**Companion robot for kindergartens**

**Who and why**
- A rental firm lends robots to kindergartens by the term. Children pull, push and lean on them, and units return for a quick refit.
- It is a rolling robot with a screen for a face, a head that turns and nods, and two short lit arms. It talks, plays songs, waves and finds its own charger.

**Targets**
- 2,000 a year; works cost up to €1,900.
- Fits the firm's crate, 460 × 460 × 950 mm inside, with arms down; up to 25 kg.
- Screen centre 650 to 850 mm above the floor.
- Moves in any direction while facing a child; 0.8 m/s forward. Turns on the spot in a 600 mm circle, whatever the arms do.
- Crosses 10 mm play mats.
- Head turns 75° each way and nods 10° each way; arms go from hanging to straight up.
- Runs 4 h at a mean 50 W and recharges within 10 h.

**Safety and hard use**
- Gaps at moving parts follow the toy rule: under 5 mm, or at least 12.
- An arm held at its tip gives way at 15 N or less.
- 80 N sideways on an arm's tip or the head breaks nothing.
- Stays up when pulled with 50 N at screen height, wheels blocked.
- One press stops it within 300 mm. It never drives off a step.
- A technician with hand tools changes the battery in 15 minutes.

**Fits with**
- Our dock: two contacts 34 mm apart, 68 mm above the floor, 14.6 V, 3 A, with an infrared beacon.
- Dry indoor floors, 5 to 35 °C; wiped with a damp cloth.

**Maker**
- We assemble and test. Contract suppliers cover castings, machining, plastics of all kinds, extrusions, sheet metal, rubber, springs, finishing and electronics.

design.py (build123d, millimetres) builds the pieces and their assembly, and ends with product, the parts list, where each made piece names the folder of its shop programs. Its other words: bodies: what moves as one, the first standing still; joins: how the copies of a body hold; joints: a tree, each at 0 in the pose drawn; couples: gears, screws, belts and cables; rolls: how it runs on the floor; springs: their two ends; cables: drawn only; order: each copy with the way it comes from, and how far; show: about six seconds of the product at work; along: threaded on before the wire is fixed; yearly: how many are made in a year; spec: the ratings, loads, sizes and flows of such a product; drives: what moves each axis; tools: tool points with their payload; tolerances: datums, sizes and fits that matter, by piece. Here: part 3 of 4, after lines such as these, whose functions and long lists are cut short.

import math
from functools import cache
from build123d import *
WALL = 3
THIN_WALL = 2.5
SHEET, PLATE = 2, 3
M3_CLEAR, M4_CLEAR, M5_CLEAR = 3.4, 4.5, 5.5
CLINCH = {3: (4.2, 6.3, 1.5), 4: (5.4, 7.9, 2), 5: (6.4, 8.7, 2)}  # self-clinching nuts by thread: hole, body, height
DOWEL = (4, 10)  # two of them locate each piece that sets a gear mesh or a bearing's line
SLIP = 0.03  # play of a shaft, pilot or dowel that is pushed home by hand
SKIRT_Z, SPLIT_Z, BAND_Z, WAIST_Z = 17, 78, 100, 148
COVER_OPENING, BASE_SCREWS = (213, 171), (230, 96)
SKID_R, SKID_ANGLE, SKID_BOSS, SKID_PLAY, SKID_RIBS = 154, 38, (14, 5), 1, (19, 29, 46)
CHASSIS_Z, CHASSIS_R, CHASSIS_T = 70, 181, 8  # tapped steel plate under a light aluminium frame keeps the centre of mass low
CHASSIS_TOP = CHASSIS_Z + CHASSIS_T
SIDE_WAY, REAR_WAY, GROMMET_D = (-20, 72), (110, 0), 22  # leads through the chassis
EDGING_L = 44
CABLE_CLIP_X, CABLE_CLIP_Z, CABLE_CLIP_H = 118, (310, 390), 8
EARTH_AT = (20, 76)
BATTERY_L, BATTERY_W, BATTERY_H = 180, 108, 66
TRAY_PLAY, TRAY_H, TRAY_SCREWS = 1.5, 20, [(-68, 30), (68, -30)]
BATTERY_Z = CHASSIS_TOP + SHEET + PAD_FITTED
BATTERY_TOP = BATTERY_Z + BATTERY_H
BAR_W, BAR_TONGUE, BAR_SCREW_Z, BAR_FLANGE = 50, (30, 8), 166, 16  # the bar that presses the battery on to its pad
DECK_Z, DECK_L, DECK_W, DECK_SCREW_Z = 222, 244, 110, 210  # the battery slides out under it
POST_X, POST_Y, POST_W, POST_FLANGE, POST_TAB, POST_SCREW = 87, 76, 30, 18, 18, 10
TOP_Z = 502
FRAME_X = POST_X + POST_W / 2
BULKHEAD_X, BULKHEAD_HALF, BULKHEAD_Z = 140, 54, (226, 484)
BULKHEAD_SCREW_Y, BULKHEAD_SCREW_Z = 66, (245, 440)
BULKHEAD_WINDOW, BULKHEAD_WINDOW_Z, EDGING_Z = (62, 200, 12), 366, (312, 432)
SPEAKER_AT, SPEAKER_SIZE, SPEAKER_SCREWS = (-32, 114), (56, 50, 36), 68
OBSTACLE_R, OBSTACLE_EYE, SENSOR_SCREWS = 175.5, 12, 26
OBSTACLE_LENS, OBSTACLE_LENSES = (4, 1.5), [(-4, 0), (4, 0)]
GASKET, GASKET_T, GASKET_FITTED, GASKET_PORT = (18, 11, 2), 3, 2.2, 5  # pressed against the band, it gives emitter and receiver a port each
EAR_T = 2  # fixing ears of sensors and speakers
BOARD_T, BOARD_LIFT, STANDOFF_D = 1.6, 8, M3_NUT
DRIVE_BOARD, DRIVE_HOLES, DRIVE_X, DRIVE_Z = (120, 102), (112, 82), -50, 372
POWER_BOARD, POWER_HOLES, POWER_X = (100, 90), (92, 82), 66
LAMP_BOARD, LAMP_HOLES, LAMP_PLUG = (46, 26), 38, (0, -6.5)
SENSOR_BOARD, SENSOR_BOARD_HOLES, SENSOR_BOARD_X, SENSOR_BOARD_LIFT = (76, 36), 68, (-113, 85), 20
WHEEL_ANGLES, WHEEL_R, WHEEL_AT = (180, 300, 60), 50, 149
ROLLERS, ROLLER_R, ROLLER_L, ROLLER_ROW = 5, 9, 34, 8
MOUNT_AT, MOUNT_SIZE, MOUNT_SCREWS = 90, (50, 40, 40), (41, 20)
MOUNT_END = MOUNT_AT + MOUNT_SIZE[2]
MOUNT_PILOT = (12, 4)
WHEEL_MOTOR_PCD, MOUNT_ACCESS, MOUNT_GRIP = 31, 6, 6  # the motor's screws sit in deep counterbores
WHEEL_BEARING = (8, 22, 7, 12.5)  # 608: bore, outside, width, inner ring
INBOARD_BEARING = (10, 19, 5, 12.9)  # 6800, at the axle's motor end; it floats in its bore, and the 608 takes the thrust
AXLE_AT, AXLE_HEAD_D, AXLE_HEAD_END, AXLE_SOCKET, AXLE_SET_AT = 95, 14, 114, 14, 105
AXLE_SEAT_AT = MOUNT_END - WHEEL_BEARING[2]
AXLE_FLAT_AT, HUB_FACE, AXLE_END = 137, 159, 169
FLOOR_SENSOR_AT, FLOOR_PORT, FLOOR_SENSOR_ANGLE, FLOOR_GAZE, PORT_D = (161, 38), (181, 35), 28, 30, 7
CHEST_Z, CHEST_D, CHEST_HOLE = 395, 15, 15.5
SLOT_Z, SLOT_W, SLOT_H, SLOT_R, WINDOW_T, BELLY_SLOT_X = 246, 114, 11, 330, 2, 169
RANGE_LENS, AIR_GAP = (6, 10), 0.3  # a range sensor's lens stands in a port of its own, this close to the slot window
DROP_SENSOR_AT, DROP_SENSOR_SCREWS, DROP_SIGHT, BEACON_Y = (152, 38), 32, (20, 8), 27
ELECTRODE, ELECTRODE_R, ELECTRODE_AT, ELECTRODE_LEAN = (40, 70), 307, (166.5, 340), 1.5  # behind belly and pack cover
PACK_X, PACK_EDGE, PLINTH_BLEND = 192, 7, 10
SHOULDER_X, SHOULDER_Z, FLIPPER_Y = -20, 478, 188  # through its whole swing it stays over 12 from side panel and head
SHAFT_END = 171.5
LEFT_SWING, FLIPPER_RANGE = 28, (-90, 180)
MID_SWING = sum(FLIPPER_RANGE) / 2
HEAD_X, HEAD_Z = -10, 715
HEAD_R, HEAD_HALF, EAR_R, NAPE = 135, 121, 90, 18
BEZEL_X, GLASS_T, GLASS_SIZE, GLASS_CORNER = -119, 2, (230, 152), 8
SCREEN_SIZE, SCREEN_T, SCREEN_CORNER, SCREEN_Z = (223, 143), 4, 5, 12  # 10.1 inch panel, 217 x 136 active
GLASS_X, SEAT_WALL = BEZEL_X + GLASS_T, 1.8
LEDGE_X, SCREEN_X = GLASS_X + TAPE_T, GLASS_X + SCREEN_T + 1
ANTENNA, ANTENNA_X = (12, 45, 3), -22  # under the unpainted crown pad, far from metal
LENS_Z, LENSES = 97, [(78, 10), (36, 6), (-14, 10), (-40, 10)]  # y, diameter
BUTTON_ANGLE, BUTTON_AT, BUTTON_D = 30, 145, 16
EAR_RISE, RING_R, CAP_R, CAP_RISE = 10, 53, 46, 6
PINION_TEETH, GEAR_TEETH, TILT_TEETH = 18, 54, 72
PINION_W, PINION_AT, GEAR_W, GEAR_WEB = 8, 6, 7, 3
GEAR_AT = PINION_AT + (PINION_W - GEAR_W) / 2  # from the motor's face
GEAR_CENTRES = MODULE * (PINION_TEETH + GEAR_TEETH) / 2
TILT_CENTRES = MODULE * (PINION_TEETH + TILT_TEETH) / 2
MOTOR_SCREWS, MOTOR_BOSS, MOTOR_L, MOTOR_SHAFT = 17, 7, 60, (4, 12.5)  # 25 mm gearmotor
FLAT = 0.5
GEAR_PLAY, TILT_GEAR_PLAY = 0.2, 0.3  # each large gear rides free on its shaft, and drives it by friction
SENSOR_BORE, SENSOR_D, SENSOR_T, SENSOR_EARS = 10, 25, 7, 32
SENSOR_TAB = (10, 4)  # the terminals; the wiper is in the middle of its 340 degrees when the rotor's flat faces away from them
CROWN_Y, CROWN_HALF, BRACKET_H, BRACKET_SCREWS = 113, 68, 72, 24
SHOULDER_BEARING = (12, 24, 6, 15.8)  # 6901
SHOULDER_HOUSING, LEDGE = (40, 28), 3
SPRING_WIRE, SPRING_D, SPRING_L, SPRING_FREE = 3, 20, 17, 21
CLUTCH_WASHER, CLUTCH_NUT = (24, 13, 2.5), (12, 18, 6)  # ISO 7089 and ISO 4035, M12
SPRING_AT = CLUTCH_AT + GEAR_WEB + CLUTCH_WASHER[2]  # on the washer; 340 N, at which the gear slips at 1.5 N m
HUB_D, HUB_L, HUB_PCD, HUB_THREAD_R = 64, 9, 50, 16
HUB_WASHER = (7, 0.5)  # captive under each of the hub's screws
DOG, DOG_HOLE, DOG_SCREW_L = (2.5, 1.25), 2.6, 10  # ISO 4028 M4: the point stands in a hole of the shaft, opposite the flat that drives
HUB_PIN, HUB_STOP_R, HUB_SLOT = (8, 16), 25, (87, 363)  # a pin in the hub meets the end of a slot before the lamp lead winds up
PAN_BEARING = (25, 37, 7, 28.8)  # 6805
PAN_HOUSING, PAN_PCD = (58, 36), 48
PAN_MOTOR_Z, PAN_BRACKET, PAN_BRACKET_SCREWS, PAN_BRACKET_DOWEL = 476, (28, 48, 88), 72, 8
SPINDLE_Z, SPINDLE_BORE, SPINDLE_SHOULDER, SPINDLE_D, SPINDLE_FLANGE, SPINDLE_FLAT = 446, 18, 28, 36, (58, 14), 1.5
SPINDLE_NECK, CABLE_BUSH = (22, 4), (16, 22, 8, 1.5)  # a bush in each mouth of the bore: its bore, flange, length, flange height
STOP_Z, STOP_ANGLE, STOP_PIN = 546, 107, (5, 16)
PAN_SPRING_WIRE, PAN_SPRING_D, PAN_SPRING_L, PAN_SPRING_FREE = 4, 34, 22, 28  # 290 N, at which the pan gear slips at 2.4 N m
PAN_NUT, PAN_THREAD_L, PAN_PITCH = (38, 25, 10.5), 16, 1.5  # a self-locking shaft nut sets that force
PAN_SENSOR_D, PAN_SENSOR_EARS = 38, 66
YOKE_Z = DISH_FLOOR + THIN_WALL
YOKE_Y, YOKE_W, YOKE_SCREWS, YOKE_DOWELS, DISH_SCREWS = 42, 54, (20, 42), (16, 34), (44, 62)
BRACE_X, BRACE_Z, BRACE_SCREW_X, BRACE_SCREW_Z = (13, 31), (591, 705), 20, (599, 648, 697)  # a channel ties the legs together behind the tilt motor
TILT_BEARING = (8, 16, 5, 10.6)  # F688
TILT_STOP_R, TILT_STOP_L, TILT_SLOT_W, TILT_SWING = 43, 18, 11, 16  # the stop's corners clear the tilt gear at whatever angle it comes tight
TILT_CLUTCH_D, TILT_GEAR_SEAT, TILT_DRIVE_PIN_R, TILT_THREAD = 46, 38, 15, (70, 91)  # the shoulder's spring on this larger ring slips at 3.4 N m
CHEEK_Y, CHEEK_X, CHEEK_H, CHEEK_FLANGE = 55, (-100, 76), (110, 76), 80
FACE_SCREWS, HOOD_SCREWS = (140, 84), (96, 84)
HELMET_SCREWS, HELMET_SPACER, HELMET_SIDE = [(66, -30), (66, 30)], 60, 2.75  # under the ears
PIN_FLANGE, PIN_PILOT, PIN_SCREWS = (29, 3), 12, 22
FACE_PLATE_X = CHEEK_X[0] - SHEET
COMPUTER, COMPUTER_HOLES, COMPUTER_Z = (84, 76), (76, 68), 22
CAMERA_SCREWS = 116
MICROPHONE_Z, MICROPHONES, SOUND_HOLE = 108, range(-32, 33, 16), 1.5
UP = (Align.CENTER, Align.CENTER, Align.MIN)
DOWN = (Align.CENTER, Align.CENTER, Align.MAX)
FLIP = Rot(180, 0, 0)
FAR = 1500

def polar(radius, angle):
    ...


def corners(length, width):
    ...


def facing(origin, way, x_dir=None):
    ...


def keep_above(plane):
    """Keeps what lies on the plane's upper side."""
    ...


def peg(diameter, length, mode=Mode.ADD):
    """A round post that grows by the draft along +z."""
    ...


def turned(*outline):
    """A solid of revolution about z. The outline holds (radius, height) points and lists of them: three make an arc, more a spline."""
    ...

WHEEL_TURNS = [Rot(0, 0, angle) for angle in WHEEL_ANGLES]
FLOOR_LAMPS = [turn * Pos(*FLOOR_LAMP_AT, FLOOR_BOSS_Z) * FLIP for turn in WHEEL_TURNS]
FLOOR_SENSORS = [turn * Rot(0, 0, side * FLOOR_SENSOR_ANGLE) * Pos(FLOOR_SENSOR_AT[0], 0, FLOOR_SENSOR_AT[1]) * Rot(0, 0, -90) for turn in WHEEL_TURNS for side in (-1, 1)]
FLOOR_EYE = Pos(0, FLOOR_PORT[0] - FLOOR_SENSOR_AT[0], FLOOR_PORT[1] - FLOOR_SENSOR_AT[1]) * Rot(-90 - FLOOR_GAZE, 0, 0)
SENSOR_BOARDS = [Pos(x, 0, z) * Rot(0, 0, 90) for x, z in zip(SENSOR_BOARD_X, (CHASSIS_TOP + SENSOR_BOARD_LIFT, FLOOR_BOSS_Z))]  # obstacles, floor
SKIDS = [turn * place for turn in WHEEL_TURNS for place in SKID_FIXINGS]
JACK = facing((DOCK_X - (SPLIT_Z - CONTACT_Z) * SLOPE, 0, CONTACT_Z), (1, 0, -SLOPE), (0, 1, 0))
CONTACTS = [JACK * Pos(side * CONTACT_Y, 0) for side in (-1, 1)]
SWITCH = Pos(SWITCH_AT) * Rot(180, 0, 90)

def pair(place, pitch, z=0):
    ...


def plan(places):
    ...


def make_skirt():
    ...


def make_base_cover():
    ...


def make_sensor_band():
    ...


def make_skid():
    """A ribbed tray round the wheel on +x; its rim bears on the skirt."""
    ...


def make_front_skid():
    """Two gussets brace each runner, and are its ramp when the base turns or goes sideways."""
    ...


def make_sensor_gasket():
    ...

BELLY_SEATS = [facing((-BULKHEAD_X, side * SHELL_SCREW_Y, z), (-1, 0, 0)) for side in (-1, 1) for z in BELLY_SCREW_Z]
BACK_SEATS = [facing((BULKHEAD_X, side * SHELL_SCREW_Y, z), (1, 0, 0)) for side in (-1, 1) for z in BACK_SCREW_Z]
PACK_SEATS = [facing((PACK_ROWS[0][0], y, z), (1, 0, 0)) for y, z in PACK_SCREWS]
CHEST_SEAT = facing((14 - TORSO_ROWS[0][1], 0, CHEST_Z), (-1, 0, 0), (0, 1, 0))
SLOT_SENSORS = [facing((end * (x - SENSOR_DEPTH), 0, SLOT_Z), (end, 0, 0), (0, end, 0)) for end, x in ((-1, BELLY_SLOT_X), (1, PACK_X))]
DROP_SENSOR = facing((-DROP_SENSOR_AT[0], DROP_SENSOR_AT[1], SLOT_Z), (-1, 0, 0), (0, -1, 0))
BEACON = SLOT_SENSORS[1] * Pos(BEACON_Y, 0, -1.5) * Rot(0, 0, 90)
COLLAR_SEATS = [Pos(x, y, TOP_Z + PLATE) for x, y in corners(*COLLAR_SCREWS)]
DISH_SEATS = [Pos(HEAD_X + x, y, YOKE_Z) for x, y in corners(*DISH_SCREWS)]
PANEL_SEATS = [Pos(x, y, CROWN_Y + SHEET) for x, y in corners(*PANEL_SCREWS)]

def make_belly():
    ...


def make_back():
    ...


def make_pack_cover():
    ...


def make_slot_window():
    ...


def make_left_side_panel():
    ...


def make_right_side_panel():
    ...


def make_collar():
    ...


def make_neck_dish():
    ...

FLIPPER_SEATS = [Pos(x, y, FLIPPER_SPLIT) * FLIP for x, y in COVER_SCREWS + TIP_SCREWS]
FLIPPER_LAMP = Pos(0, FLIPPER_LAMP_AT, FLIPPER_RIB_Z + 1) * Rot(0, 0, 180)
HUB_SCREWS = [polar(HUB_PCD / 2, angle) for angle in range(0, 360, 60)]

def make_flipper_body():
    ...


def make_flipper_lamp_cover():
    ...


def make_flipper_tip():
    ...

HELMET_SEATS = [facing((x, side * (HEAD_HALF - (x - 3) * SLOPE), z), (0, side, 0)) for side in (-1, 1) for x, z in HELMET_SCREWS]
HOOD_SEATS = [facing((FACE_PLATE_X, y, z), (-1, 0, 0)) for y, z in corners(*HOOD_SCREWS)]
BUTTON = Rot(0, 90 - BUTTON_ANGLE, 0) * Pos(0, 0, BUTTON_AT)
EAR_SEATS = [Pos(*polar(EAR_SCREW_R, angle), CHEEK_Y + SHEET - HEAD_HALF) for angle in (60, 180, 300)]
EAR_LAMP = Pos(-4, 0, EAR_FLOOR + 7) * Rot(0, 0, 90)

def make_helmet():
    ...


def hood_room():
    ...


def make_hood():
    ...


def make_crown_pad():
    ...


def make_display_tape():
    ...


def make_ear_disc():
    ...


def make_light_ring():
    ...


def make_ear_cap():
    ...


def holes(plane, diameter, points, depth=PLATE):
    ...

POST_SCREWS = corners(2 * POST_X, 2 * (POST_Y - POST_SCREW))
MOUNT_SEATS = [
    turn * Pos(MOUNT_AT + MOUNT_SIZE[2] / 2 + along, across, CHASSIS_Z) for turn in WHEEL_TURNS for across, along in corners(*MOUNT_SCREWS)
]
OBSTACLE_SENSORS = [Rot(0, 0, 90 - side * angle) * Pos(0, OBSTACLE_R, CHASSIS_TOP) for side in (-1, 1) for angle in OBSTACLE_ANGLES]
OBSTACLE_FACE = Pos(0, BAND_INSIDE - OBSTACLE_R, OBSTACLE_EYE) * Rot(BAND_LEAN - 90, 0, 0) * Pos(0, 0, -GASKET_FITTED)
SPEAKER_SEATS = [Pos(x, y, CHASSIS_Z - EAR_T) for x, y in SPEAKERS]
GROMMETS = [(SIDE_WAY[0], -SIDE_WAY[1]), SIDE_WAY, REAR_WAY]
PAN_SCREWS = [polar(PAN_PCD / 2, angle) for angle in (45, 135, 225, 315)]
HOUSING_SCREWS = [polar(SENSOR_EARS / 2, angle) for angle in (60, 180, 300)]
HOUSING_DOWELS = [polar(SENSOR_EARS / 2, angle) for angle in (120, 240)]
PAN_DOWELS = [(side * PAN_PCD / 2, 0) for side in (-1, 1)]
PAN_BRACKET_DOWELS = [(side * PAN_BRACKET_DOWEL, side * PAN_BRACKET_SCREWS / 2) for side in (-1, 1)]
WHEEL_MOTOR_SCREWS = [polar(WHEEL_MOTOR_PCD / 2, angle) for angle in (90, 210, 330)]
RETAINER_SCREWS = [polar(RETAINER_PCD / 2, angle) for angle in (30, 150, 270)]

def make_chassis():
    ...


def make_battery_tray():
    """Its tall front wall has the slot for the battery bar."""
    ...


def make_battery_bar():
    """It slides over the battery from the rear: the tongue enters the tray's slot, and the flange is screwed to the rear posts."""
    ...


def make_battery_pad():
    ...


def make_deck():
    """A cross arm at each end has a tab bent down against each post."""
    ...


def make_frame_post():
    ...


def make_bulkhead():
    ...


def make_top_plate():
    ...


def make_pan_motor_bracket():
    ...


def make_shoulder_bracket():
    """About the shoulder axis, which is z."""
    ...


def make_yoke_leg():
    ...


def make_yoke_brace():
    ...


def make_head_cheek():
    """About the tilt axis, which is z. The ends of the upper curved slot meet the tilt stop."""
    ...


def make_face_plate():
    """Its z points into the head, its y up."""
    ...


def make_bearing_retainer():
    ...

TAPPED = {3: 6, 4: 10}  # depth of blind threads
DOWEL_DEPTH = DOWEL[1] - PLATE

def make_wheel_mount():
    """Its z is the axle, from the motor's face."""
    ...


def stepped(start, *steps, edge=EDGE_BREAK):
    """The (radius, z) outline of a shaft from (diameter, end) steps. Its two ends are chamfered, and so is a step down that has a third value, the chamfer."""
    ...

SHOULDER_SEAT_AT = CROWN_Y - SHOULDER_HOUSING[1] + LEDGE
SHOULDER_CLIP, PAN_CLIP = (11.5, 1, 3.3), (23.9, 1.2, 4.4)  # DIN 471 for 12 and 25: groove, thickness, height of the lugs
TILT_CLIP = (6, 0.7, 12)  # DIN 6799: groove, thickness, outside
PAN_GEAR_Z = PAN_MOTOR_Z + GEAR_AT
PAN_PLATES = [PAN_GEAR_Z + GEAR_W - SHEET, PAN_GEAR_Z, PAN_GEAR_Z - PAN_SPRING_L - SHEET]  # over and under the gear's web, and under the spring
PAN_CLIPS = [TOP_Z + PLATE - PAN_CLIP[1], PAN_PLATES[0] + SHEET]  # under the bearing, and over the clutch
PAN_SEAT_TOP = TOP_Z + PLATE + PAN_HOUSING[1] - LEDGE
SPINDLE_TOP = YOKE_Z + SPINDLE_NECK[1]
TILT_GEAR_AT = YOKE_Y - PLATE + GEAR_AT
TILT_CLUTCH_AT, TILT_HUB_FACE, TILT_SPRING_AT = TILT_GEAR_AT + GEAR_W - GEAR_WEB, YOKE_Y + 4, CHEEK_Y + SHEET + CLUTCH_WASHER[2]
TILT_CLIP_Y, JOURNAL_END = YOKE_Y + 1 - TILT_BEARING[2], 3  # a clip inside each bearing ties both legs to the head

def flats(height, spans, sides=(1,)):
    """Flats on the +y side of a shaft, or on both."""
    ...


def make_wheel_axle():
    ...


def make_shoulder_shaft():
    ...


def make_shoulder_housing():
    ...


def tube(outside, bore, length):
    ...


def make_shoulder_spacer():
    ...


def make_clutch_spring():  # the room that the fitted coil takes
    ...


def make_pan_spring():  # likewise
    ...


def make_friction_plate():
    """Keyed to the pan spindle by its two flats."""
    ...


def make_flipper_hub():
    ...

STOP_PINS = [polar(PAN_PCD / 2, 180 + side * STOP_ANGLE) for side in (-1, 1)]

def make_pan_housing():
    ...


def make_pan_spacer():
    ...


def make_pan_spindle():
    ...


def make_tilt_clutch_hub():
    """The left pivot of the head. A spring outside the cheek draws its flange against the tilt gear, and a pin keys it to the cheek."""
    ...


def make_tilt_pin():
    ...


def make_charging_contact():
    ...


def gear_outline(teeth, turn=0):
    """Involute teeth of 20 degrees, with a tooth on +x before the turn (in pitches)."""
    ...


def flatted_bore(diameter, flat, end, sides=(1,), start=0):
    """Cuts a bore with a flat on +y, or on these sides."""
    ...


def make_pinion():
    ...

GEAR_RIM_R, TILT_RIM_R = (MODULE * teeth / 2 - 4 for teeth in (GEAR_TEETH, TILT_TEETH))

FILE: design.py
def slip_gear(shaft):
    recess = (GEAR_W - GEAR_WEB) / 2
    with BuildPart() as gear:
        extrude(gear_outline(GEAR_TEETH, 0.5), GEAR_W, dir=(0, 0, 1))
        with Locations(Pos(0, 0, recess) * FLIP, Pos(0, 0, GEAR_W - recess)):
            peg(2 * GEAR_RIM_R, recess, Mode.SUBTRACT)
        Hole((shaft + GEAR_PLAY) / 2)
    return gear.part


def make_clutch_gear():
    return slip_gear(SHOULDER_BEARING[0])


def make_pan_gear():
    return slip_gear(PAN_BEARING[0])


def make_tilt_gear():
    """A ring on its web bears on the head cheek."""
    land = CHEEK_Y - TILT_GEAR_AT
    with BuildPart() as gear:
        extrude(gear_outline(TILT_TEETH, 0.5), GEAR_W, dir=(0, 0, 1))
        with Locations(Pos(0, 0, GEAR_W - GEAR_WEB) * FLIP):
            peg(2 * TILT_RIM_R, GEAR_W, Mode.SUBTRACT)
        with Locations(Pos(0, 0, land) * FLIP):
            peg(TILT_CLUTCH_D, land - GEAR_W)
        Hole((TILT_GEAR_SEAT + TILT_GEAR_PLAY) / 2)
    return gear.part


# ---------------------------------------------------------------- Circuit boards


def bare_board(size, screws):
    with BuildPart() as board:
        with BuildSketch():
            Rectangle(*size)
            with Locations(*screws):
                Circle(1.6, mode=Mode.SUBTRACT)
        extrude(amount=BOARD_T)
    return board.part


def make_drive_board():
    return bare_board(DRIVE_BOARD, corners(*DRIVE_HOLES))


def make_power_board():
    return bare_board(POWER_BOARD, corners(*POWER_HOLES))


def make_sensor_board():
    return bare_board(SENSOR_BOARD, plan(pair(Pos(), SENSOR_BOARD_HOLES)))


def make_lamp_board():
    return bare_board(LAMP_BOARD, [(-LAMP_HOLES / 2, 0), (LAMP_HOLES / 2, 0)])


# ---------------------------------------------------------------- Bought parts


def screw(diameter, length, head, height, domed=True):
    top = [(head / 2, 0.3 * height), (0.3 * head, height)] if domed else [(head / 2, height)]
    with BuildPart() as part:
        add(turned((0, -length), (diameter / 2 - 0.4, -length), (diameter / 2, 0.4 - length), (diameter / 2, 0), (head / 2, 0), *top, (0, height)))
        with BuildSketch(Plane.XY.offset(height)):
            RegularPolygon(0.35 * diameter, 6)
        extrude(amount=-0.6 * height, mode=Mode.SUBTRACT)
    return part.part


def washer_screw():
    diameter, thickness = HUB_WASHER
    with BuildPart() as part:
        Cylinder(diameter / 2, thickness, align=UP)
        with Locations((0, 0, thickness)):
            add(screw(3, 10, 5.6, 2.4))
    return part.part


def set_screw(length):
    return turned((0, -length), (1.55, -length), (2, 0.45 - length), (2, 0), (1, 0), (1, -1.5), (0, -1.5))


def dog_screw():
    (dog, point), length = DOG, DOG_SCREW_L
    return turned((0, -length), (dog / 2, -length), (dog / 2, point - length), (1.5, point - length), (2, point + 0.5 - length), (2, 0), (1, 0), (1, -2.5), (0, -2.5))


def nut(diameter, across, height, collar=0):
    with BuildPart() as part:
        with BuildSketch():
            RegularPolygon(across / 2, 6, major_radius=False)
        extrude(amount=height)
        if collar:
            Cylinder(0.45 * across, height + collar, align=UP)
        Hole(diameter / 2)
    return part.part


def shaft_nut():
    with BuildPart() as part:
        add(tube(*PAN_NUT))
        with PolarLocations(PAN_NUT[0] / 2, 4):
            Box(4, 5, PAN_NUT[2], align=UP, mode=Mode.SUBTRACT)
    return part.part


def clinch_nut(size):
    hole, body, height = CLINCH[size]
    return turned((size / 2, -0.9), (hole / 2, -0.9), (hole / 2, 0), (body / 2, 0), (body / 2, height), (size / 2, height))


def grommet():
    r, lip, top = GROMMET_D / 2, 1.5, CHASSIS_T
    return turned((r - 2, -lip), (r + lip, -lip), (r + lip, 0), (r, 0), (r, top), (r + lip, top), (r + lip, top + lip), (r - 2, top + lip))


def cable_bush():
    (bore, flange, length, height), r = CABLE_BUSH, SPINDLE_BORE / 2
    with BuildPart() as bush:
        add(turned((bore / 2, -length), (r, -length), (r, 0), (flange / 2, 0), (flange / 2, height), (bore / 2, height)))
        fillet(bush.edges().filter_by(GeomType.CIRCLE).group_by(Axis.Z)[-1].sort_by(SortBy.RADIUS)[0], height)
    return bush.part


def edging():
    """It lies along x on a sheet's edge, which is at z = 0."""
    with BuildPart() as strip:
        with Locations((0, 0, 1)):
            Box(EDGING_L, SHEET + 2, 4, align=DOWN)
        Box(EDGING_L, SHEET, 4, align=DOWN, mode=Mode.SUBTRACT)
    return strip.part


def cable_clip():
    with BuildPart() as clip:
        Box(19, 19, 1.5, align=UP)
        with Locations(Pos(0, 0, CABLE_CLIP_H) * Rot(0, 90, 0)):
            Cylinder(7.5, 8)
            Cylinder(6, 8, mode=Mode.SUBTRACT)
    return clip.part


def hex_spacer(length, size=4):
    with BuildPart() as part:
        with BuildSketch():
            RegularPolygon(size, 6, major_radius=False)
        extrude(amount=length)
        Cylinder(size / 2, 6, align=DOWN)
        holes(Plane.XY.offset(length), size, [(0, 0)], TAPPED[size])
    return part.part


def inner_ring(bearing):
    return tube(bearing[3], bearing[0], bearing[2])


def outer_ring(bearing, flange=0):
    """With the two shields, which lie below its faces."""
    bore, outside, width, inner = bearing
    with BuildPart() as ring:
        Cylinder(outside / 2, width, align=UP)
        if flange:
            Cylinder(outside / 2 + flange, flange, align=UP)
        Hole(inner / 2 + 0.05)
        for z in (0, width):
            holes(Plane.XY.offset(z), outside - (outside - bore) / 4, [(0, 0)], 0.3)
    return ring.part


def circlip(clip):
    groove, thickness, lug = clip
    with BuildPart() as ring:
        with BuildSketch():
            Circle(groove / 2 + lug)
            Rectangle(2 * lug + 2, FAR, align=(Align.CENTER, Align.MIN), mode=Mode.INTERSECT)
            Circle(groove / 2 + 2)
            Circle(groove / 2, mode=Mode.SUBTRACT)
            Rectangle(2, FAR, align=(Align.CENTER, Align.MIN), mode=Mode.SUBTRACT)
        extrude(amount=thickness)
    return ring.part


def e_clip():
    groove, thickness, outside = TILT_CLIP
    with BuildPart() as ring:
        add(tube(outside, groove, thickness))
        with Locations((outside / 2, 0)):
            Box(outside, groove - 1, 4, mode=Mode.SUBTRACT)
    return ring.part


def dowel(diameter, length):
    return turned((0, 0), *stepped(0, (diameter, length), edge=diameter / 10), (0, length))


def gearmotor(sections, boss, shaft, screws):
    """Gearbox, motor and encoder cap as (diameter, end), behind the face at z = 0."""
    with BuildPart() as case:
        for diameter, end in sections:
            Cylinder(diameter / 2, end, align=DOWN)
        Cylinder(boss[0] / 2, boss[1], align=UP)
        holes(Plane.XY, shaft + 0.06, [(0, 0)], 8)
        holes(Plane.XY, 3, screws, 5)
    return case.part

def motor_shaft(diameter, length):
    with BuildPart() as shaft:
        with Locations((0, 0, -8)):
            Cylinder(diameter / 2, length + 8, align=UP)
        flats(diameter / 2 - FLAT, [(5, length)])
    return shaft.part


ROLLER_PLACES = [
    Pos(0, 0, WHEEL_AT + row * ROLLER_ROW) * Rot(0, 0, 360 * (k + (row < 0) / 2) / ROLLERS) * Pos(0, ROLLER_R - WHEEL_R) * Rot(0, 90, 0)
    for row in (1, -1) for k in range(ROLLERS)
]


def omni_wheel_frame():
    with BuildPart() as frame:
        for row, places in ((1, ROLLER_PLACES[:ROLLERS]), (-1, ROLLER_PLACES[ROLLERS:])):
            with Locations((0, 0, WHEEL_AT + row * ROLLER_ROW)):
                Cylinder(WHEEL_R - 2, 10)
            with Locations(*places):
                Box(10, 2 * ROLLER_R + 2, ROLLER_L + 0.4, mode=Mode.SUBTRACT)
                Cylinder(1.5, ROLLER_L + 3)
        with Locations((0, 0, WHEEL_AT)):
            Cylinder(22, 2 * ROLLER_ROW)
        with Locations((0, 0, MOUNT_END)):
            Cylinder(6, WHEEL_AT - MOUNT_END, align=UP)
        holes(Plane.XY.offset(MOUNT_END), 8.04, [(0, 0)], AXLE_FLAT_AT + 2 - MOUNT_END)
        holes(Plane.XY.offset(HUB_FACE + 5), 22, [(0, 0)], 5)
        flatted_bore(8.04, 4.02 - FLAT, AXLE_END)
    return frame.part


def omni_wheel_roller():
    half = ROLLER_L / 2
    end = math.sqrt(WHEEL_R**2 - half**2) - WHEEL_R + ROLLER_R
    return turned((1.5, -half), [(end, -half), (ROLLER_R, 0), (end, half)], (1.5, half))


def fixing_ears(pitch, width, z=0):
    with BuildPart() as ears:
        with BuildSketch(Plane.XY.offset(z)):
            SlotCenterToCenter(pitch, width)
            with GridLocations(pitch, 0, 2, 1):
                Circle(M3_CLEAR / 2, mode=Mode.SUBTRACT)
        extrude(amount=EAR_T)
    add(ears.part)


def angle_sensor(bore, diameter, ears):
    with BuildPart() as case:
        Cylinder(diameter / 2, SENSOR_T, align=UP)
        fixing_ears(ears, 8)
        with Locations((0, diameter / 2)):
            Box(SENSOR_TAB[0], 2 * SENSOR_TAB[1], SENSOR_T, align=UP)
        Hole(bore / 2 + 2.05)
        holes(Plane.XY, bore + 9, [(0, 0)], 1.5)
    return case.part


def angle_sensor_rotor(bore, flat):
    with BuildPart() as rotor:
        with Locations((0, 0, SENSOR_T)):
            Cylinder(bore / 2 + 2, SENSOR_T - 1.5, align=DOWN)
        flatted_bore(bore, bore / 2 - flat, SENSOR_T)
    return rotor.part


def obstacle_sensor():
    """Its lenses look squarely out of a face that leans with the band."""
    with BuildPart() as sensor:
        with Locations((0, 1)):
            Box(GASKET[0], 11, OBSTACLE_EYE + 7, align=UP)
        keep_above(OBSTACLE_FACE * FLIP)
        fixing_ears(SENSOR_SCREWS, 8)
        with Locations(OBSTACLE_FACE), Locations(*OBSTACLE_LENSES):
            Cylinder(OBSTACLE_LENS[0] / 2, OBSTACLE_LENS[1], align=UP)
    return sensor.part


def range_sensor():
    with BuildPart() as sensor:
        Box(16, 12, 7.5, align=UP)
        Cylinder(RANGE_LENS[0] / 2, RANGE_LENS[1], align=UP)
        fixing_ears(SENSOR_SCREWS, 8, -EAR_T)
    return sensor.part


def floor_sensor():
    with BuildPart() as sensor:
        Box(16, 12, 12, align=UP)
        fixing_ears(SENSOR_SCREWS, 8)
        with Locations(FLOOR_EYE * Pos(0, 0, -0.5)):
            Cylinder(RANGE_LENS[0] / 2, 20, align=DOWN)
    return sensor.part


def drop_sensor():
    """Its lenses lie in the slanted face."""
    with BuildPart() as sensor:
        with BuildSketch(Plane.YZ):
            rise, reach = polar(7, FLOOR_GAZE)
            Polygon((-4, 0), (8, 0), (rise, 5 + reach), (0, 5), align=None)
        extrude(amount=DROP_SIGHT[0] / 2 + 1, both=True)
        fixing_ears(DROP_SENSOR_SCREWS, 8, -EAR_T)
    return sensor.part


def presence_sensor():
    r = CHEST_D / 2
    with BuildPart() as sensor:
        add(turned((0, -8), (r, -8), (r, 13), (r - 2, 14.5), (0, 14.5)))
        fixing_ears(SENSOR_SCREWS, 18, -EAR_T)
    return sensor.part


def speaker():
    with BuildPart() as box:
        Box(*SPEAKER_SIZE, align=UP)
        fillet(box.edges().filter_by(Axis.Z), 8)
        fixing_ears(SPEAKER_SCREWS, 10)
        Cone(20, 8, 7, align=UP, mode=Mode.SUBTRACT)
    return box.part


def battery():
    with BuildPart() as pack:
        Box(BATTERY_L, BATTERY_W, BATTERY_H, align=UP)
        fillet(pack.edges().filter_by(Axis.Z), 6)
        fillet(pack.edges().group_by(Axis.Z)[0], 3)
        with Locations((0, 0, BATTERY_H)):  # the handle, in its recess
            Box(70, 80, 14, align=DOWN, mode=Mode.SUBTRACT)
            Box(20, 80, 2, align=DOWN)
    return pack.part


def computer():
    with BuildPart() as board:
        add(bare_board(COMPUTER, corners(*COMPUTER_HOLES)))
        with Locations((0, 0, BOARD_T)):
            Box(42, 40, 5, align=UP)
            with GridLocations(5, 0, 9, 1):
                Box(1.5, 40, 18, align=UP)
            with GridLocations(0, COMPUTER[1] - 8, 1, 2):
                Box(56, 6, 6, align=UP)
            with GridLocations(COMPUTER[0] - 8, 0, 2, 1):
                Box(6, 40, 6, align=UP)
        with BuildSketch(Plane.XY.offset(BOARD_T + 18)):  # the fan, which also stirs the head's air against the shells
            RectangleRounded(40, 40, 4)
            Circle(19, mode=Mode.SUBTRACT)
            Circle(10)
            with PolarLocations(14.5, 7):
                Rectangle(10, 2)
        extrude(amount=10)
    return board.part


def microphone_array():
    with BuildPart() as array:
        Box(80, 10, 2, align=UP)
        holes(Plane.XY, SOUND_HOLE, [(y, 0) for y in MICROPHONES], 1)
    return array.part


def camera_bar():
    """It looks along -z."""
    with BuildPart() as bar:
        with BuildSketch(), Locations((10, 0)):
            SlotOverall(150, 12)
        extrude(amount=-6)
        for y, diameter in LENSES:
            with Locations((y, 0)):
                Cylinder(diameter / 2, FACE_PLATE_X - BEZEL_X - 0.3, align=DOWN)
        screws = plan(pair(Pos(), CAMERA_SCREWS))
        holes(Plane.XY, M3_CLEAR, screws)
        holes(Plane.XY.offset(-6), 8, screws, 6 - EAR_T)
    return bar.part


def display():
    with BuildPart() as panel:
        with BuildSketch(Plane.YZ.offset(GLASS_X)), Locations((0, SCREEN_Z)):
            RectangleRounded(*SCREEN_SIZE, SCREEN_CORNER)
        extrude(amount=SCREEN_T)
    return panel.part


def face_glass():
    with BuildPart() as glass:
        with BuildSketch(Plane.YZ.offset(BEZEL_X)), Locations((0, SCREEN_Z)):
            RectangleRounded(*GLASS_SIZE, GLASS_CORNER)
        extrude(amount=GLASS_T)
    return glass.part


def touch_electrode():
    """It takes the curve of the wall that it is stuck to."""
    with BuildPart() as patch:
        with Locations(Pos(0, 0, -ELECTRODE_R) * Rot(90, 0, 0)):
            Cylinder(ELECTRODE_R, ELECTRODE[1])
            Cylinder(ELECTRODE_R - 0.5, ELECTRODE[1], mode=Mode.SUBTRACT)
        Box(ELECTRODE[0], FAR, 10, mode=Mode.INTERSECT)
    return patch.part


@cache
def antenna():
    """It takes the curve of the crown pad."""
    with BuildPart() as foil:
        with BuildSketch(), Locations((ANTENNA_X, 0)):
            RectangleRounded(*ANTENNA)
        extrude(amount=HEAD_R)
        add(hood_room(), mode=Mode.INTERSECT)
        add(Pos(0, 0, -0.5) * hood_room(), mode=Mode.SUBTRACT)
    return foil.part


def stop_button():
    return turned((0, -22), (6, -22), (6, -12), (BUTTON_D / 2, -12), (BUTTON_D / 2, 0), (11, 0), (10, 1.5), (7, 1.5), (6.5, 2.5), (0, 2.5))


def rocker_switch():
    with BuildPart() as switch:
        Box(19, 12.7, 11, align=DOWN)
        Box(7.8, 4.8, 17.1, align=DOWN)
        Box(21, 15, 2, align=UP)
        with BuildSketch(Plane.XZ):
            Polygon((-8.3, 2), (8.3, 2), (8.3, 5), (-8.3, 3), align=None)
        extrude(amount=5, both=True)
    return switch.part


def charge_socket():
    return turned((0, -13), (3.25, -13), (3.25, -8), (4, -8), (4, 0), (5, 0), (5, 2), (2.8, 2), (2.8, -7.5), (0, -7.5))


# ---------------------------------------------------------------- Places

SIDES = [facing((0, 0, 0), (0, side, 0), (1, 0, 0)) for side in (-1, 1)]  # left, right: z points outward
WHEELS = [turn * facing((0, 0, WHEEL_R), (1, 0, 0), (0, 1, 0)) for turn in WHEEL_TURNS]
AXLES = [wheel * Rot(0, 0, 180) for wheel in WHEELS]
SHOULDERS = [Pos(SHOULDER_X, 0, SHOULDER_Z) * side for side in SIDES]
ARMS = [SHOULDERS[0] * Rot(0, 0, -LEFT_SWING), SHOULDERS[1] * Rot(0, 0, 180)]
SHAFTS = [arm * Rot(0, 0, 180) for arm in ARMS]
FLIPPERS = [arm * Pos(0, 0, FLIPPER_Y) for arm in ARMS]
HUBS = [arm * Pos(0, 0, SHAFT_END) for arm in ARMS]
HUB_STOPS = [hub * Pos(0, -HUB_STOP_R, -HUB_PIN[1]) for hub in HUBS]
HEAD = Pos(HEAD_X, 0, HEAD_Z)
TEMPLES = [HEAD * side for side in SIDES]
EARS = [temple * Pos(0, 0, HEAD_HALF) for temple in TEMPLES]
FACE = HEAD * Plane.YZ.offset(FACE_PLATE_X).location
ENDS = [Rot(0, 0, 180), Rot(0, 0, 0)]  # front, rear
PAN_MOTOR = Pos(GEAR_CENTRES, 0, PAN_MOTOR_Z)
TILT_MOTOR = TEMPLES[0] * Pos(0, -TILT_CENTRES, YOKE_Y - PLATE) * Rot(0, 0, 90)
JOINT_MOTORS = [*(shoulder * Pos(GEAR_CENTRES, 0, CROWN_Y) for shoulder in SHOULDERS), PAN_MOTOR, TILT_MOTOR]
SENSOR_SEAT = Pos(0, 0, CROWN_Y - SHOULDER_HOUSING[1])
# Each angle sensor is in the middle of its track at the middle of its joint's range
ANGLE_SENSORS = [*(shoulder * SENSOR_SEAT * FLIP * Rot(0, 0, side * MID_SWING - 90) for side, shoulder in zip((-1, 1), SHOULDERS)), TEMPLES[1] * Pos(0, 0, YOKE_Y)]
SENSOR_ROTORS = [*(shaft * SENSOR_SEAT * Rot(0, 180, 0) for shaft in SHAFTS), ANGLE_SENSORS[2] * Rot(0, 0, 180)]
PAN_SENSOR = Pos(0, 0, TOP_Z) * FLIP
TILT_PIN = TEMPLES[1] * Pos(0, 0, CHEEK_Y + SHEET) * FLIP
CLUTCH_SPRINGS = [*(arm * Pos(0, 0, SPRING_AT) for arm in ARMS), TEMPLES[0] * Pos(0, 0, TILT_SPRING_AT)]
PAN_SPRING = Pos(0, 0, PAN_GEAR_Z - PAN_SPRING_L)
ELECTRODES = [
    end * facing((x, 0, ELECTRODE_AT[1]), (1, 0, 0), (0, 1, 0)) * Rot(-lean, 0, 0)
    for end, x, lean in zip(ENDS, (ELECTRODE_AT[0], PACK_X - THIN_WALL), (ELECTRODE_LEAN, 0))
]
DECK_TOP = DECK_Z + SHEET
DRIVE_BOARDS = [Pos(DRIVE_X, 0, DECK_TOP + BOARD_LIFT), facing((BULKHEAD_X + BOARD_LIFT, 0, DRIVE_Z), (1, 0, 0), (0, 0, -1))]
POWER = Pos(POWER_X, 0, DECK_TOP + BOARD_LIFT)
MICROPHONE_SEAT = FACE * Pos(0, MICROPHONE_Z, BEZEL_X + THIN_WALL - FACE_PLATE_X)
COMPUTER_SEAT = FACE * Pos(0, COMPUTER_Z, SHEET + BOARD_LIFT)
LAMPS = [
    *(place * Pos(0, 0, -BOARD_T) for place in FLOOR_LAMPS), *(flipper * FLIPPER_LAMP for flipper in FLIPPERS), *(ear * EAR_LAMP for ear in EARS)
]
SIDE_NAMES = ("left", "right")


def spots(place, points, z=0, turn=Rot()):
    return [place * Pos(x, y, z) * turn for x, y in points]


def along(places, *heights, turn=Rot()):
    return [place * Pos(0, 0, z) * turn for place in places for z in heights]


BOARD_CORNERS = {
    "deck": spots(DRIVE_BOARDS[0], corners(*DRIVE_HOLES)) + spots(POWER, corners(*POWER_HOLES)),
    "torso board": spots(DRIVE_BOARDS[1], corners(*DRIVE_HOLES)),
    "computer": spots(COMPUTER_SEAT, corners(*COMPUTER_HOLES)),
}
SHOULDER_BEARINGS = along(SHOULDERS, SHOULDER_SEAT_AT, CROWN_Y - SHOULDER_BEARING[2])
WHEEL_BEARINGS, INBOARD_BEARINGS = along(WHEELS, AXLE_SEAT_AT), along(WHEELS, AXLE_AT)
PAN_BEARINGS = along([Pos()], PAN_SEAT_TOP - PAN_BEARING[2], TOP_Z + PLATE)
TILT_BEARINGS = along(TEMPLES, YOKE_Y + 1, turn=FLIP)
TILT_STOPS = [Pos(0, 0, TILT_STOP_R) * place for place in along(TEMPLES, YOKE_Y)]
SKIRT_SPACER, COVER_SPACER = CHASSIS_Z - SKIRT_Z - SKID_BOSS[1] - WALL, WAIST_Z - WALL - CHASSIS_TOP
# The dowels, by the piece that they are pressed into; each place looks out of its hole
DOWELS = {
    **{f"Shoulder housing-{n}": spots(place, HOUSING_DOWELS, CROWN_Y - DOWEL_DEPTH) for n, place in enumerate(SHOULDERS, 1)},
    "Pan housing-1": spots(Pos(), PAN_DOWELS, TOP_Z + DOWEL[1], FLIP),
    "Top plate-1": spots(Pos(GEAR_CENTRES, 0), PAN_BRACKET_DOWELS, TOP_Z + DOWEL[1] / 2, FLIP),
    "Pan spindle-1": spots(Pos(HEAD_X, 0), corners(*YOKE_DOWELS), YOKE_Z - DOWEL_DEPTH),
}
CABLE_CLIPS = [
    facing((CABLE_CLIP_X, side * (BULKHEAD_HALF - SHEET), CABLE_CLIP_Z[k]), (0, -side, 0), (0, 0, 1)) for side, k in ((-1, 0), (-1, 1), (1, 0))
]
EDGINGS = [facing((BULKHEAD_X - SHEET / 2, side * BULKHEAD_WINDOW[0] / 2, z), (0, -side, 0), (0, 0, 1)) for side in (-1, 1) for z in EDGING_Z]
EDGINGS += [Pos(HEAD_X + BRACE_X[1] - SHEET / 2, 0, BRACE_Z[1]) * Rot(0, 0, 90)]

# Each kind of screw, by what it fastens. Machine screws, set screws and spacers are ordered with a nylon locking patch (DIN 267-28)
SCREWS = {
    "Screw M3x6": {
        **{f"retainer {n}": spots(place, RETAINER_SCREWS, MOUNT_END + SHEET) for n, place in enumerate(WHEELS, 1)},
        "obstacle sensors": [seat for place in OBSTACLE_SENSORS for seat in pair(place, SENSOR_SCREWS, EAR_T)],
        "speakers": [seat for place in SPEAKER_SEATS for seat in pair(place * FLIP, SPEAKER_SCREWS)],
        "earth": [Pos(*EARTH_AT, CHASSIS_TOP)],
        **{name: along(places, BOARD_T) for name, places in BOARD_CORNERS.items()},
        "obstacle board": pair(SENSOR_BOARDS[0], SENSOR_BOARD_HOLES, BOARD_T),
        **{
            f"joint motor {n}": pair(place * Rot(0, 0, 90), MOTOR_SCREWS, PLATE if place is TILT_MOTOR else SHEET)
            for n, place in enumerate(JOINT_MOTORS, 1)
        },
        **{f"angle sensor {n}": pair(place, SENSOR_EARS, EAR_T) for n, place in enumerate(ANGLE_SENSORS, 1)},
        **{f"shoulder housing {n}": spots(place, HOUSING_SCREWS, CROWN_Y + SHEET) for n, place in enumerate(SHOULDERS, 1)},
        "pan sensor": pair(PAN_SENSOR, PAN_SENSOR_EARS, EAR_T),
        "pan bracket": pair(Pos(GEAR_CENTRES, 0, TOP_Z) * Rot(180, 0, 90), PAN_BRACKET_SCREWS, SHEET),
        "tilt pin": pair(TILT_PIN * Rot(0, 0, 90), PIN_SCREWS, SHEET),
        "camera": pair(FACE * Pos(0, LENS_Z) * FLIP, CAMERA_SCREWS, EAR_T),
        "collar": along(COLLAR_SEATS, THIN_WALL),
        **{f"side panel {n}": along([place * seat for seat in PANEL_SEATS], THIN_WALL) for n, place in enumerate(SHOULDERS, 1)},
        **{f"ear {n}": along([place * seat for seat in EAR_SEATS], THIN_WALL) for n, place in enumerate(EARS, 1)},
    },
    "Screw M3x10": {f"wheel motor {n}": spots(place, WHEEL_MOTOR_SCREWS, MOUNT_AT + MOUNT_GRIP) for n, place in enumerate(WHEELS, 1)},
    "Hub screw": {f"hub {n}": spots(place, HUB_SCREWS, THIN_WALL) for n, place in enumerate(HUBS, 1)},
    "Screw M4x8": {
        "tray": spots(Pos(), TRAY_SCREWS, CHASSIS_TOP + SHEET),
        "battery bar": spots(Plane.YZ.location, [(side * BULKHEAD_SCREW_Y, BAR_SCREW_Z) for side in (-1, 1)], FRAME_X + SHEET),
        **{
            f"deck {n}": spots(end * Plane.YZ.location, [(side * BULKHEAD_SCREW_Y, DECK_SCREW_Z) for side in (-1, 1)], FRAME_X + SHEET)
            for n, end in enumerate(ENDS, 1)
        },
        **{
            f"bulkhead {n}": spots(
                end * Plane.YZ.location, [(side * BULKHEAD_SCREW_Y, z) for side in (-1, 1) for z in BULKHEAD_SCREW_Z], FRAME_X + SHEET
            )
            for n, end in enumerate(ENDS, 1)
        },
        **{
            f"shoulder bracket {n}": spots(place * Pos(-SHOULDER_X, 0), corners(2 * POST_X, BRACKET_SCREWS), POST_Y + SHEET)
            for n, place in enumerate(SHOULDERS, 1)
        },
        "back": along(BACK_SEATS, THIN_WALL),
        **{f"brace {n}": along([Pos(HEAD_X + BRACE_SCREW_X, 0, z) * side for z in BRACE_SCREW_Z], YOKE_Y) for n, side in enumerate(SIDES, 1)},
        "face plate": spots(FACE, corners(*FACE_SCREWS), 2 * SHEET),
        **{f"helmet {n}": [HEAD * seat for seat in HELMET_SEATS[2 * n - 2 : 2 * n]] for n in (1, 2)},
    },
    "Screw M4x10": {
        "base cover": spots(Pos(), corners(*BASE_SCREWS), WAIST_Z),
        "skids": along(SKIDS, SKID_BOSS[1] - THIN_WALL, turn=FLIP),
        "pan housing": spots(Pos(), PAN_SCREWS, TOP_Z, FLIP),
        "yoke": spots(Pos(), corners(*YOKE_SCREWS), YOKE_Z + PLATE),
    },
    "Screw M4x45": {f"wheel mount {n}": along(MOUNT_SEATS[4 * n - 4 : 4 * n], -MOUNT_SIZE[1], turn=FLIP) for n in (1, 2, 3)},
    "Screw M5x8": {"top plate": spots(Pos(), POST_SCREWS, TOP_Z + PLATE)},
    "Screw M5x16": {"post feet": spots(Pos(), POST_SCREWS, CHASSIS_Z, FLIP)},
    "Belly screw": {"belly": along(BELLY_SEATS, -SHEET, turn=FLIP)},
    "Tapping screw": {
        "floor lamps": [seat for place in FLOOR_LAMPS for seat in pair(place * FLIP, LAMP_HOLES, BOARD_T)],
        "floor sensors": [seat for place in FLOOR_SENSORS for seat in pair(place, SENSOR_SCREWS, EAR_T)],
        "floor board": pair(SENSOR_BOARDS[1], SENSOR_BOARD_HOLES, BOARD_T),
        **{f"lamp {n}": pair(place, LAMP_HOLES, BOARD_T) for n, place in enumerate(LAMPS[3:], 4)},
        "belly sensors": [
            *(seat for place in (CHEST_SEAT, SLOT_SENSORS[0]) for seat in pair(place * FLIP, SENSOR_SCREWS, EAR_T)),
            *pair(DROP_SENSOR * FLIP, DROP_SENSOR_SCREWS, EAR_T)
        ],
        "pack sensors": [seat for place in (SLOT_SENSORS[1], BEACON) for seat in pair(place * FLIP, SENSOR_SCREWS, EAR_T)],
        "pack cover": along(PACK_SEATS, THIN_WALL),
        "dish": along(DISH_SEATS, PLATE),
        "hood": along([HEAD * seat for seat in HOOD_SEATS], -SHEET, turn=FLIP),
        **{f"flipper {n}": along([place * seat for seat in FLIPPER_SEATS], THIN_WALL) for n, place in enumerate(FLIPPERS, 1)},
    },
}


def behind(grip, *jobs):
    """Where the nuts sit for the screws of these jobs."""
    return along([place for uses in SCREWS.values() for job in jobs for place in uses.get(job, [])], -grip, turn=FLIP)


def in_posts(places):
    return {f"Frame post-{n}": [p for p in places if p.position.X * x > 0 and p.position.Y * y > 0] for n, (x, y) in enumerate(POST_SCREWS, 1)}


# Each size of clinch nut, by the sheet that it is pressed into
CLINCH_NUTS = {
    3: {
        **{f"Shoulder bracket-{n}": behind(THIN_WALL + SHEET, f"side panel {n}") for n in (1, 2)},
        **{f"Head cheek-{n}": behind(THIN_WALL + SHEET, f"ear {n}") for n in (1, 2)},
        "Face plate-1": behind(EAR_T + SHEET, "camera"),
    },
    4: {
        **in_posts(behind(2 * SHEET, "battery bar", "deck 1", "deck 2", "bulkhead 1", "bulkhead 2", "shoulder bracket 1", "shoulder bracket 2")),
        "Bulkhead-2": behind(THIN_WALL + SHEET, "back"),
        "Yoke brace-1": behind(PLATE + SHEET, "brace 1", "brace 2"),
        **{f"Yoke leg-{n}": along([place], -PLATE, turn=FLIP) for n, place in enumerate(TILT_STOPS, 1)},
        **{f"Head cheek-{n}": spots(place, HELMET_SCREWS, CHEEK_Y, FLIP) for n, place in enumerate(TEMPLES, 1)},
        "Face plate-1": behind(2 * SHEET, "face plate"),
    },
    5: in_posts(behind(CHASSIS_T + SHEET, "post feet") + behind(PLATE + SHEET, "top plate")),
}


def copies(shape, places):
    return [place * shape for place in places]


def screws(kind, shape):
    return copies(shape, [place for places in SCREWS[kind].values() for place in places])


def clinch_nuts(size):
    return copies(clinch_nut(size), [place for places in CLINCH_NUTS[size].values() for place in places])


if __name__ == "__main__":
    assembly = Compound(children=[
        Pos(0, 0, CHASSIS_Z) * make_chassis(),  # Chassis-1
        Pos() * make_skirt(),  # Skirt-1
        Pos() * make_sensor_band(),  # Sensor window band-1
        Pos() * make_base_cover(),  # Base cover-1
        Pos() * make_belly(),  # Belly shell-1
        Pos() * make_back(),  # Back shell-1
        Pos() * make_pack_cover(),  # Pack cover-1
        *copies(make_slot_window(), [end * facing((x, 0, SLOT_Z), (1, 0, 0), (0, 1, 0)) for end, x in zip(ENDS, (BELLY_SLOT_X, PACK_X))]),  # Slot window
        SHOULDERS[0] * make_left_side_panel(),  # Left side panel-1
        SHOULDERS[1] * make_right_side_panel(),  # Right side panel-1
        Pos() * make_collar(),  # Collar-1
        Pos() * make_neck_dish(),  # Neck dish-1
        HEAD * make_helmet(),  # Helmet-1
        HEAD * make_hood(),  # Hood-1
        HEAD * make_crown_pad(),  # Crown pad-1
        *copies(make_ear_disc(), EARS),  # Ear disc
        *copies(make_light_ring(), EARS),  # Light ring
        *copies(make_ear_cap(), along(EARS, EAR_RISE)),  # Ear cap
        *copies(make_flipper_body(), FLIPPERS),  # Flipper body
        *copies(make_flipper_lamp_cover(), FLIPPERS),  # Flipper lamp cover
        *copies(make_flipper_tip(), FLIPPERS),  # Flipper tip
        WHEEL_TURNS[0] * make_front_skid(),  # Front skid-1
        *copies(make_skid(), WHEEL_TURNS[1:]),  # Skid
        *copies(make_charging_contact(), CONTACTS),  # Charging contact
        *copies(nut(4, 7, 3.2), along(CONTACTS, -WALL, -WALL - 3.2, turn=FLIP)),  # Contact nut
        SWITCH * rocker_switch(),  # Power switch-1
        JACK * charge_socket(),  # Charge socket-1
        JACK * Pos(0, 0, -WALL) * FLIP * nut(8, 13, 4),  # Socket nut-1
        *copies(make_wheel_mount(), along(WHEELS, MOUNT_AT)),  # Wheel mount
        *copies(make_wheel_axle(), AXLES),  # Wheel axle
        *copies(make_bearing_retainer(), along(WHEELS, MOUNT_END)),  # Bearing retainer
        *copies(outer_ring(WHEEL_BEARING), WHEEL_BEARINGS),  # Wheel bearing outer ring
        *copies(inner_ring(WHEEL_BEARING), WHEEL_BEARINGS),  # Wheel bearing inner ring
        *copies(outer_ring(INBOARD_BEARING), INBOARD_BEARINGS),  # Inboard bearing outer ring
        *copies(inner_ring(INBOARD_BEARING), INBOARD_BEARINGS),  # Inboard bearing inner ring
        *copies(gearmotor([(37, 24), (34, 68), (30, 80)], (MOUNT_PILOT[0] - 0.1, MOUNT_PILOT[1]), 6, WHEEL_MOTOR_SCREWS), along(WHEELS, MOUNT_AT)),  # Wheel gearmotor
        *copies(motor_shaft(6, 18), along(AXLES, MOUNT_AT)),  # Wheel gearmotor shaft
        *copies(set_screw(4), [wheel * facing((0, 7 - FLAT, AXLE_SET_AT), (0, 1, 0)) for wheel in AXLES]),  # Axle set screw
        *copies(omni_wheel_frame(), AXLES),  # Omni wheel
        *copies(omni_wheel_roller(), [wheel * place for wheel in AXLES for place in ROLLER_PLACES]),  # Omni wheel roller
        *copies(tube(12, 6.4, 1.6), along(WHEELS, HUB_FACE)),  # Wheel washer
        *copies(nut(6, 10, 5.2, 1.8), along(WHEELS, HUB_FACE + 1.6)),  # Wheel nut
        *copies(hex_spacer(SKIRT_SPACER), along(SKIDS, CHASSIS_Z - SKIRT_Z, turn=FLIP)),  # Skirt spacer
        *copies(hex_spacer(COVER_SPACER), spots(Pos(), corners(*BASE_SCREWS), CHASSIS_TOP)),  # Cover spacer
        *copies(hex_spacer(SENSOR_BOARD_LIFT, 3), pair(SENSOR_BOARDS[0], SENSOR_BOARD_HOLES, -SENSOR_BOARD_LIFT)),  # Board spacer
        *copies(grommet(), spots(Pos(), GROMMETS, CHASSIS_Z)),  # Grommet
        *copies(edging(), EDGINGS),  # Edging
        *copies(cable_clip(), CABLE_CLIPS),  # Cable clip
        Pos(0, 0, CHASSIS_TOP) * make_battery_tray(),  # Battery tray-1
        Pos(0, 0, CHASSIS_TOP + SHEET) * make_battery_pad(),  # Battery pad-1
        Pos(0, 0, BATTERY_Z) * battery(),  # Battery-1
        Pos(0, 0, BATTERY_TOP) * make_battery_bar(),  # Battery bar-1
        Pos(0, 0, DECK_Z) * make_deck(),  # Deck-1
        *copies(speaker(), SPEAKER_SEATS),  # Speaker
        *copies(obstacle_sensor(), OBSTACLE_SENSORS),  # Obstacle sensor
        *copies(make_sensor_gasket(), [place * OBSTACLE_FACE for place in OBSTACLE_SENSORS]),  # Sensor gasket
        *copies(range_sensor(), SLOT_SENSORS),  # Range sensor
        *copies(floor_sensor(), FLOOR_SENSORS),  # Floor sensor
        DROP_SENSOR * drop_sensor(),  # Drop sensor-1
        BEACON * range_sensor(),  # Beacon receiver-1
        CHEST_SEAT * presence_sensor(),  # Presence sensor-1
        *copies(touch_electrode(), ELECTRODES),  # Touch electrode
        *copies(make_drive_board(), DRIVE_BOARDS),  # Drive board
        POWER * make_power_board(),  # Power board-1
        *copies(make_sensor_board(), SENSOR_BOARDS),  # Sensor board
        *copies(make_lamp_board(), LAMPS),  # Lamp board
        *copies(tube(STANDOFF_D, 3, SHEET + BOARD_LIFT), along([place for places in BOARD_CORNERS.values() for place in places], -SHEET - BOARD_LIFT)),  # Standoff
        *copies(make_frame_post(), [Pos(x, y, CHASSIS_TOP) * Rot(0, 0, 180 * (y > 0)) for x, y in corners(2 * POST_X, 2 * POST_Y)]),  # Frame post
        *copies(make_bulkhead(), ENDS),  # Bulkhead
        Pos(0, 0, TOP_Z) * make_top_plate(),  # Top plate-1

        *copies(gearmotor([(25, 23), (24.4, 52), (22, MOTOR_L)], (MOTOR_BOSS, 2.5), 4, [(0, -MOTOR_SCREWS / 2), (0, MOTOR_SCREWS / 2)]), JOINT_MOTORS),  # Joint gearmotor
        *copies(motor_shaft(*MOTOR_SHAFT), JOINT_MOTORS),  # Joint gearmotor shaft
        *copies(make_pinion(), along(JOINT_MOTORS, PINION_AT)),  # Pinion
        *copies(angle_sensor(SENSOR_BORE, SENSOR_D, SENSOR_EARS), ANGLE_SENSORS),  # Angle sensor
        *copies(angle_sensor_rotor(SENSOR_BORE, FLAT), SENSOR_ROTORS),  # Angle sensor rotor
        *copies(dowel(*DOWEL), [place for places in DOWELS.values() for place in places]),  # Dowel
        *copies(make_shoulder_bracket(), SHOULDERS),  # Shoulder bracket
        *copies(make_shoulder_housing(), along(SHOULDERS, CROWN_Y, turn=FLIP)),  # Shoulder housing
        *copies(outer_ring(SHOULDER_BEARING), SHOULDER_BEARINGS),  # Shoulder bearing outer ring
        *copies(inner_ring(SHOULDER_BEARING), SHOULDER_BEARINGS),  # Shoulder bearing inner ring
        *copies(make_shoulder_spacer(), along(SHOULDERS, SHOULDER_SEAT_AT + SHOULDER_BEARING[2])),  # Shoulder spacer
        *copies(make_shoulder_shaft(), SHAFTS),  # Shoulder shaft
        *copies(circlip(SHOULDER_CLIP), along(ARMS, SHOULDER_SEAT_AT - SHOULDER_CLIP[1])),  # Shoulder circlip
        *copies(make_clutch_gear(), along(SHOULDERS, CROWN_Y + GEAR_AT)),  # Clutch gear
        *copies(tube(*CLUTCH_WASHER), along(CLUTCH_SPRINGS, -CLUTCH_WASHER[2])),  # Clutch washer
        *copies(make_clutch_spring(), CLUTCH_SPRINGS),  # Clutch spring
        *copies(nut(*CLUTCH_NUT), along(CLUTCH_SPRINGS, SPRING_L, SPRING_L + CLUTCH_NUT[2])),  # Clutch nut
        *copies(make_flipper_hub(), along(HUBS, -HUB_L)),  # Flipper hub
        *copies(dowel(*HUB_PIN), HUB_STOPS),  # Hub stop pin
        *copies(dog_screw(), [hub * facing((0, (SENSOR_BORE - SLIP) / 2 - DOG[1] + DOG_SCREW_L, -HUB_L / 2), (0, 1, 0)) for hub in HUBS]),  # Hub set screw
        Pos(0, 0, TOP_Z + PLATE) * make_pan_housing(),  # Pan housing-1
        *copies(outer_ring(PAN_BEARING), PAN_BEARINGS),  # Pan bearing outer ring
        *copies(inner_ring(PAN_BEARING), PAN_BEARINGS),  # Pan bearing inner ring
        Pos(0, 0, TOP_Z + PLATE + PAN_BEARING[2]) * make_pan_spacer(),  # Pan spacer-1
        Pos() * make_pan_spindle(),  # Pan spindle-1
        *copies(cable_bush(), [Pos(0, 0, SPINDLE_TOP), Pos(0, 0, SPINDLE_Z) * FLIP]),  # Cable bush
        *copies(dowel(*STOP_PIN), [*spots(Pos(0, 0, TOP_Z + PLATE), STOP_PINS, PAN_HOUSING[1] - STOP_PIN[1] / 2), facing(((STOP_PIN[1] - SPINDLE_D) / 2, 0, STOP_Z), (-1, 0, 0))]),  # Stop pin
        Pos(0, 0, PAN_GEAR_Z) * make_pan_gear(),  # Pan gear-1
        *copies(make_friction_plate(), along([Pos()], *PAN_PLATES)),  # Friction plate
        PAN_SPRING * make_pan_spring(),  # Pan spring-1
        Pos(0, 0, PAN_PLATES[2]) * FLIP * shaft_nut(),  # Pan nut-1
        *copies(circlip(PAN_CLIP), along([Pos()], *PAN_CLIPS)),  # Pan circlip
        PAN_MOTOR * make_pan_motor_bracket(),  # Pan motor bracket-1
        PAN_SENSOR * angle_sensor(PAN_BEARING[0], PAN_SENSOR_D, PAN_SENSOR_EARS),  # Pan sensor-1
        PAN_SENSOR * Rot(0, 0, 180) * angle_sensor_rotor(PAN_BEARING[0], SPINDLE_FLAT),  # Pan sensor rotor-1
        *copies(make_yoke_leg(), [Pos(HEAD_X, 0, YOKE_Z) * end for end in ENDS[::-1]]),  # Yoke leg
        Pos(HEAD_X, 0) * make_yoke_brace(),  # Yoke brace-1
        *copies(outer_ring(TILT_BEARING, 1), TILT_BEARINGS),  # Tilt bearing outer ring
        *copies(inner_ring(TILT_BEARING), TILT_BEARINGS),  # Tilt bearing inner ring
        *copies(e_clip(), [HEAD * facing((0, side * TILT_CLIP_Y, 0), (0, -side, 0), (0, 0, -1)) for side in (-1, 1)]),  # Tilt clip
        *copies(hex_spacer(TILT_STOP_L), TILT_STOPS),  # Tilt stop
        *copies(make_head_cheek(), TEMPLES),  # Head cheek
        *copies(hex_spacer(HELMET_SPACER), [seat for temple in TEMPLES for seat in spots(temple, HELMET_SCREWS, CHEEK_Y + SHEET)]),  # Helmet spacer
        TILT_PIN * make_tilt_pin(),  # Tilt pin-1
        TEMPLES[0] * make_tilt_clutch_hub(),  # Tilt clutch hub-1
        TEMPLES[0] * Pos(TILT_DRIVE_PIN_R, 0, TILT_HUB_FACE) * dowel(*STOP_PIN),  # Drive pin-1
        TEMPLES[0] * Pos(0, 0, TILT_GEAR_AT) * make_tilt_gear(),  # Tilt gear-1
        FACE * make_face_plate(),  # Face plate-1
        COMPUTER_SEAT * computer(),  # Computer-1
        MICROPHONE_SEAT * microphone_array(),  # Microphone array-1
        FACE * Pos(0, LENS_Z) * camera_bar(),  # Camera bar-1
        HEAD * antenna(),  # Antenna-1
        HEAD * facing((LEDGE_X, 0, SCREEN_Z), (-1, 0, 0), (0, 1, 0)) * make_display_tape(),  # Display tape-1
        HEAD * display(),  # Display-1
        HEAD * face_glass(),  # Face glass-1
        HEAD * BUTTON * stop_button(),  # Stop button-1
        HEAD * BUTTON * Pos(0, 0, -WALL) * FLIP * nut(BUTTON_D, 19, 3),  # Button nut-1
        *screws("Screw M3x6", screw(3, 6, 5.6, 2.4)),  # Screw M3x6
        *screws("Screw M3x10", screw(3, 10, 5.6, 2.4)),  # Screw M3x10
        *screws("Hub screw", washer_screw()),  # Hub screw
        *screws("Screw M4x8", screw(4, 8, 7.6, 2.2)),  # Screw M4x8
        *screws("Screw M4x10", screw(4, 10, 7.6, 2.2)),  # Screw M4x10
        *screws("Screw M4x45", screw(4, 45, 7, 4, domed=False)),  # Screw M4x45
        *screws("Screw M5x8", screw(5, 8, 9.5, 2.75)),  # Screw M5x8
        *screws("Screw M5x16", screw(5, 16, 9.5, 2.75)),  # Screw M5x16
        *screws("Belly screw", screw(3.9, 13, 7.4, 3.2)),  # Belly screw
        *screws("Tapping screw", screw(2.9, 9.5, 5.5, 2.4)),  # Tapping screw
        *clinch_nuts(3),  # Clinch nut M3
        *clinch_nuts(4),  # Clinch nut M4
        *clinch_nuts(5),  # Clinch nut M5
    ])
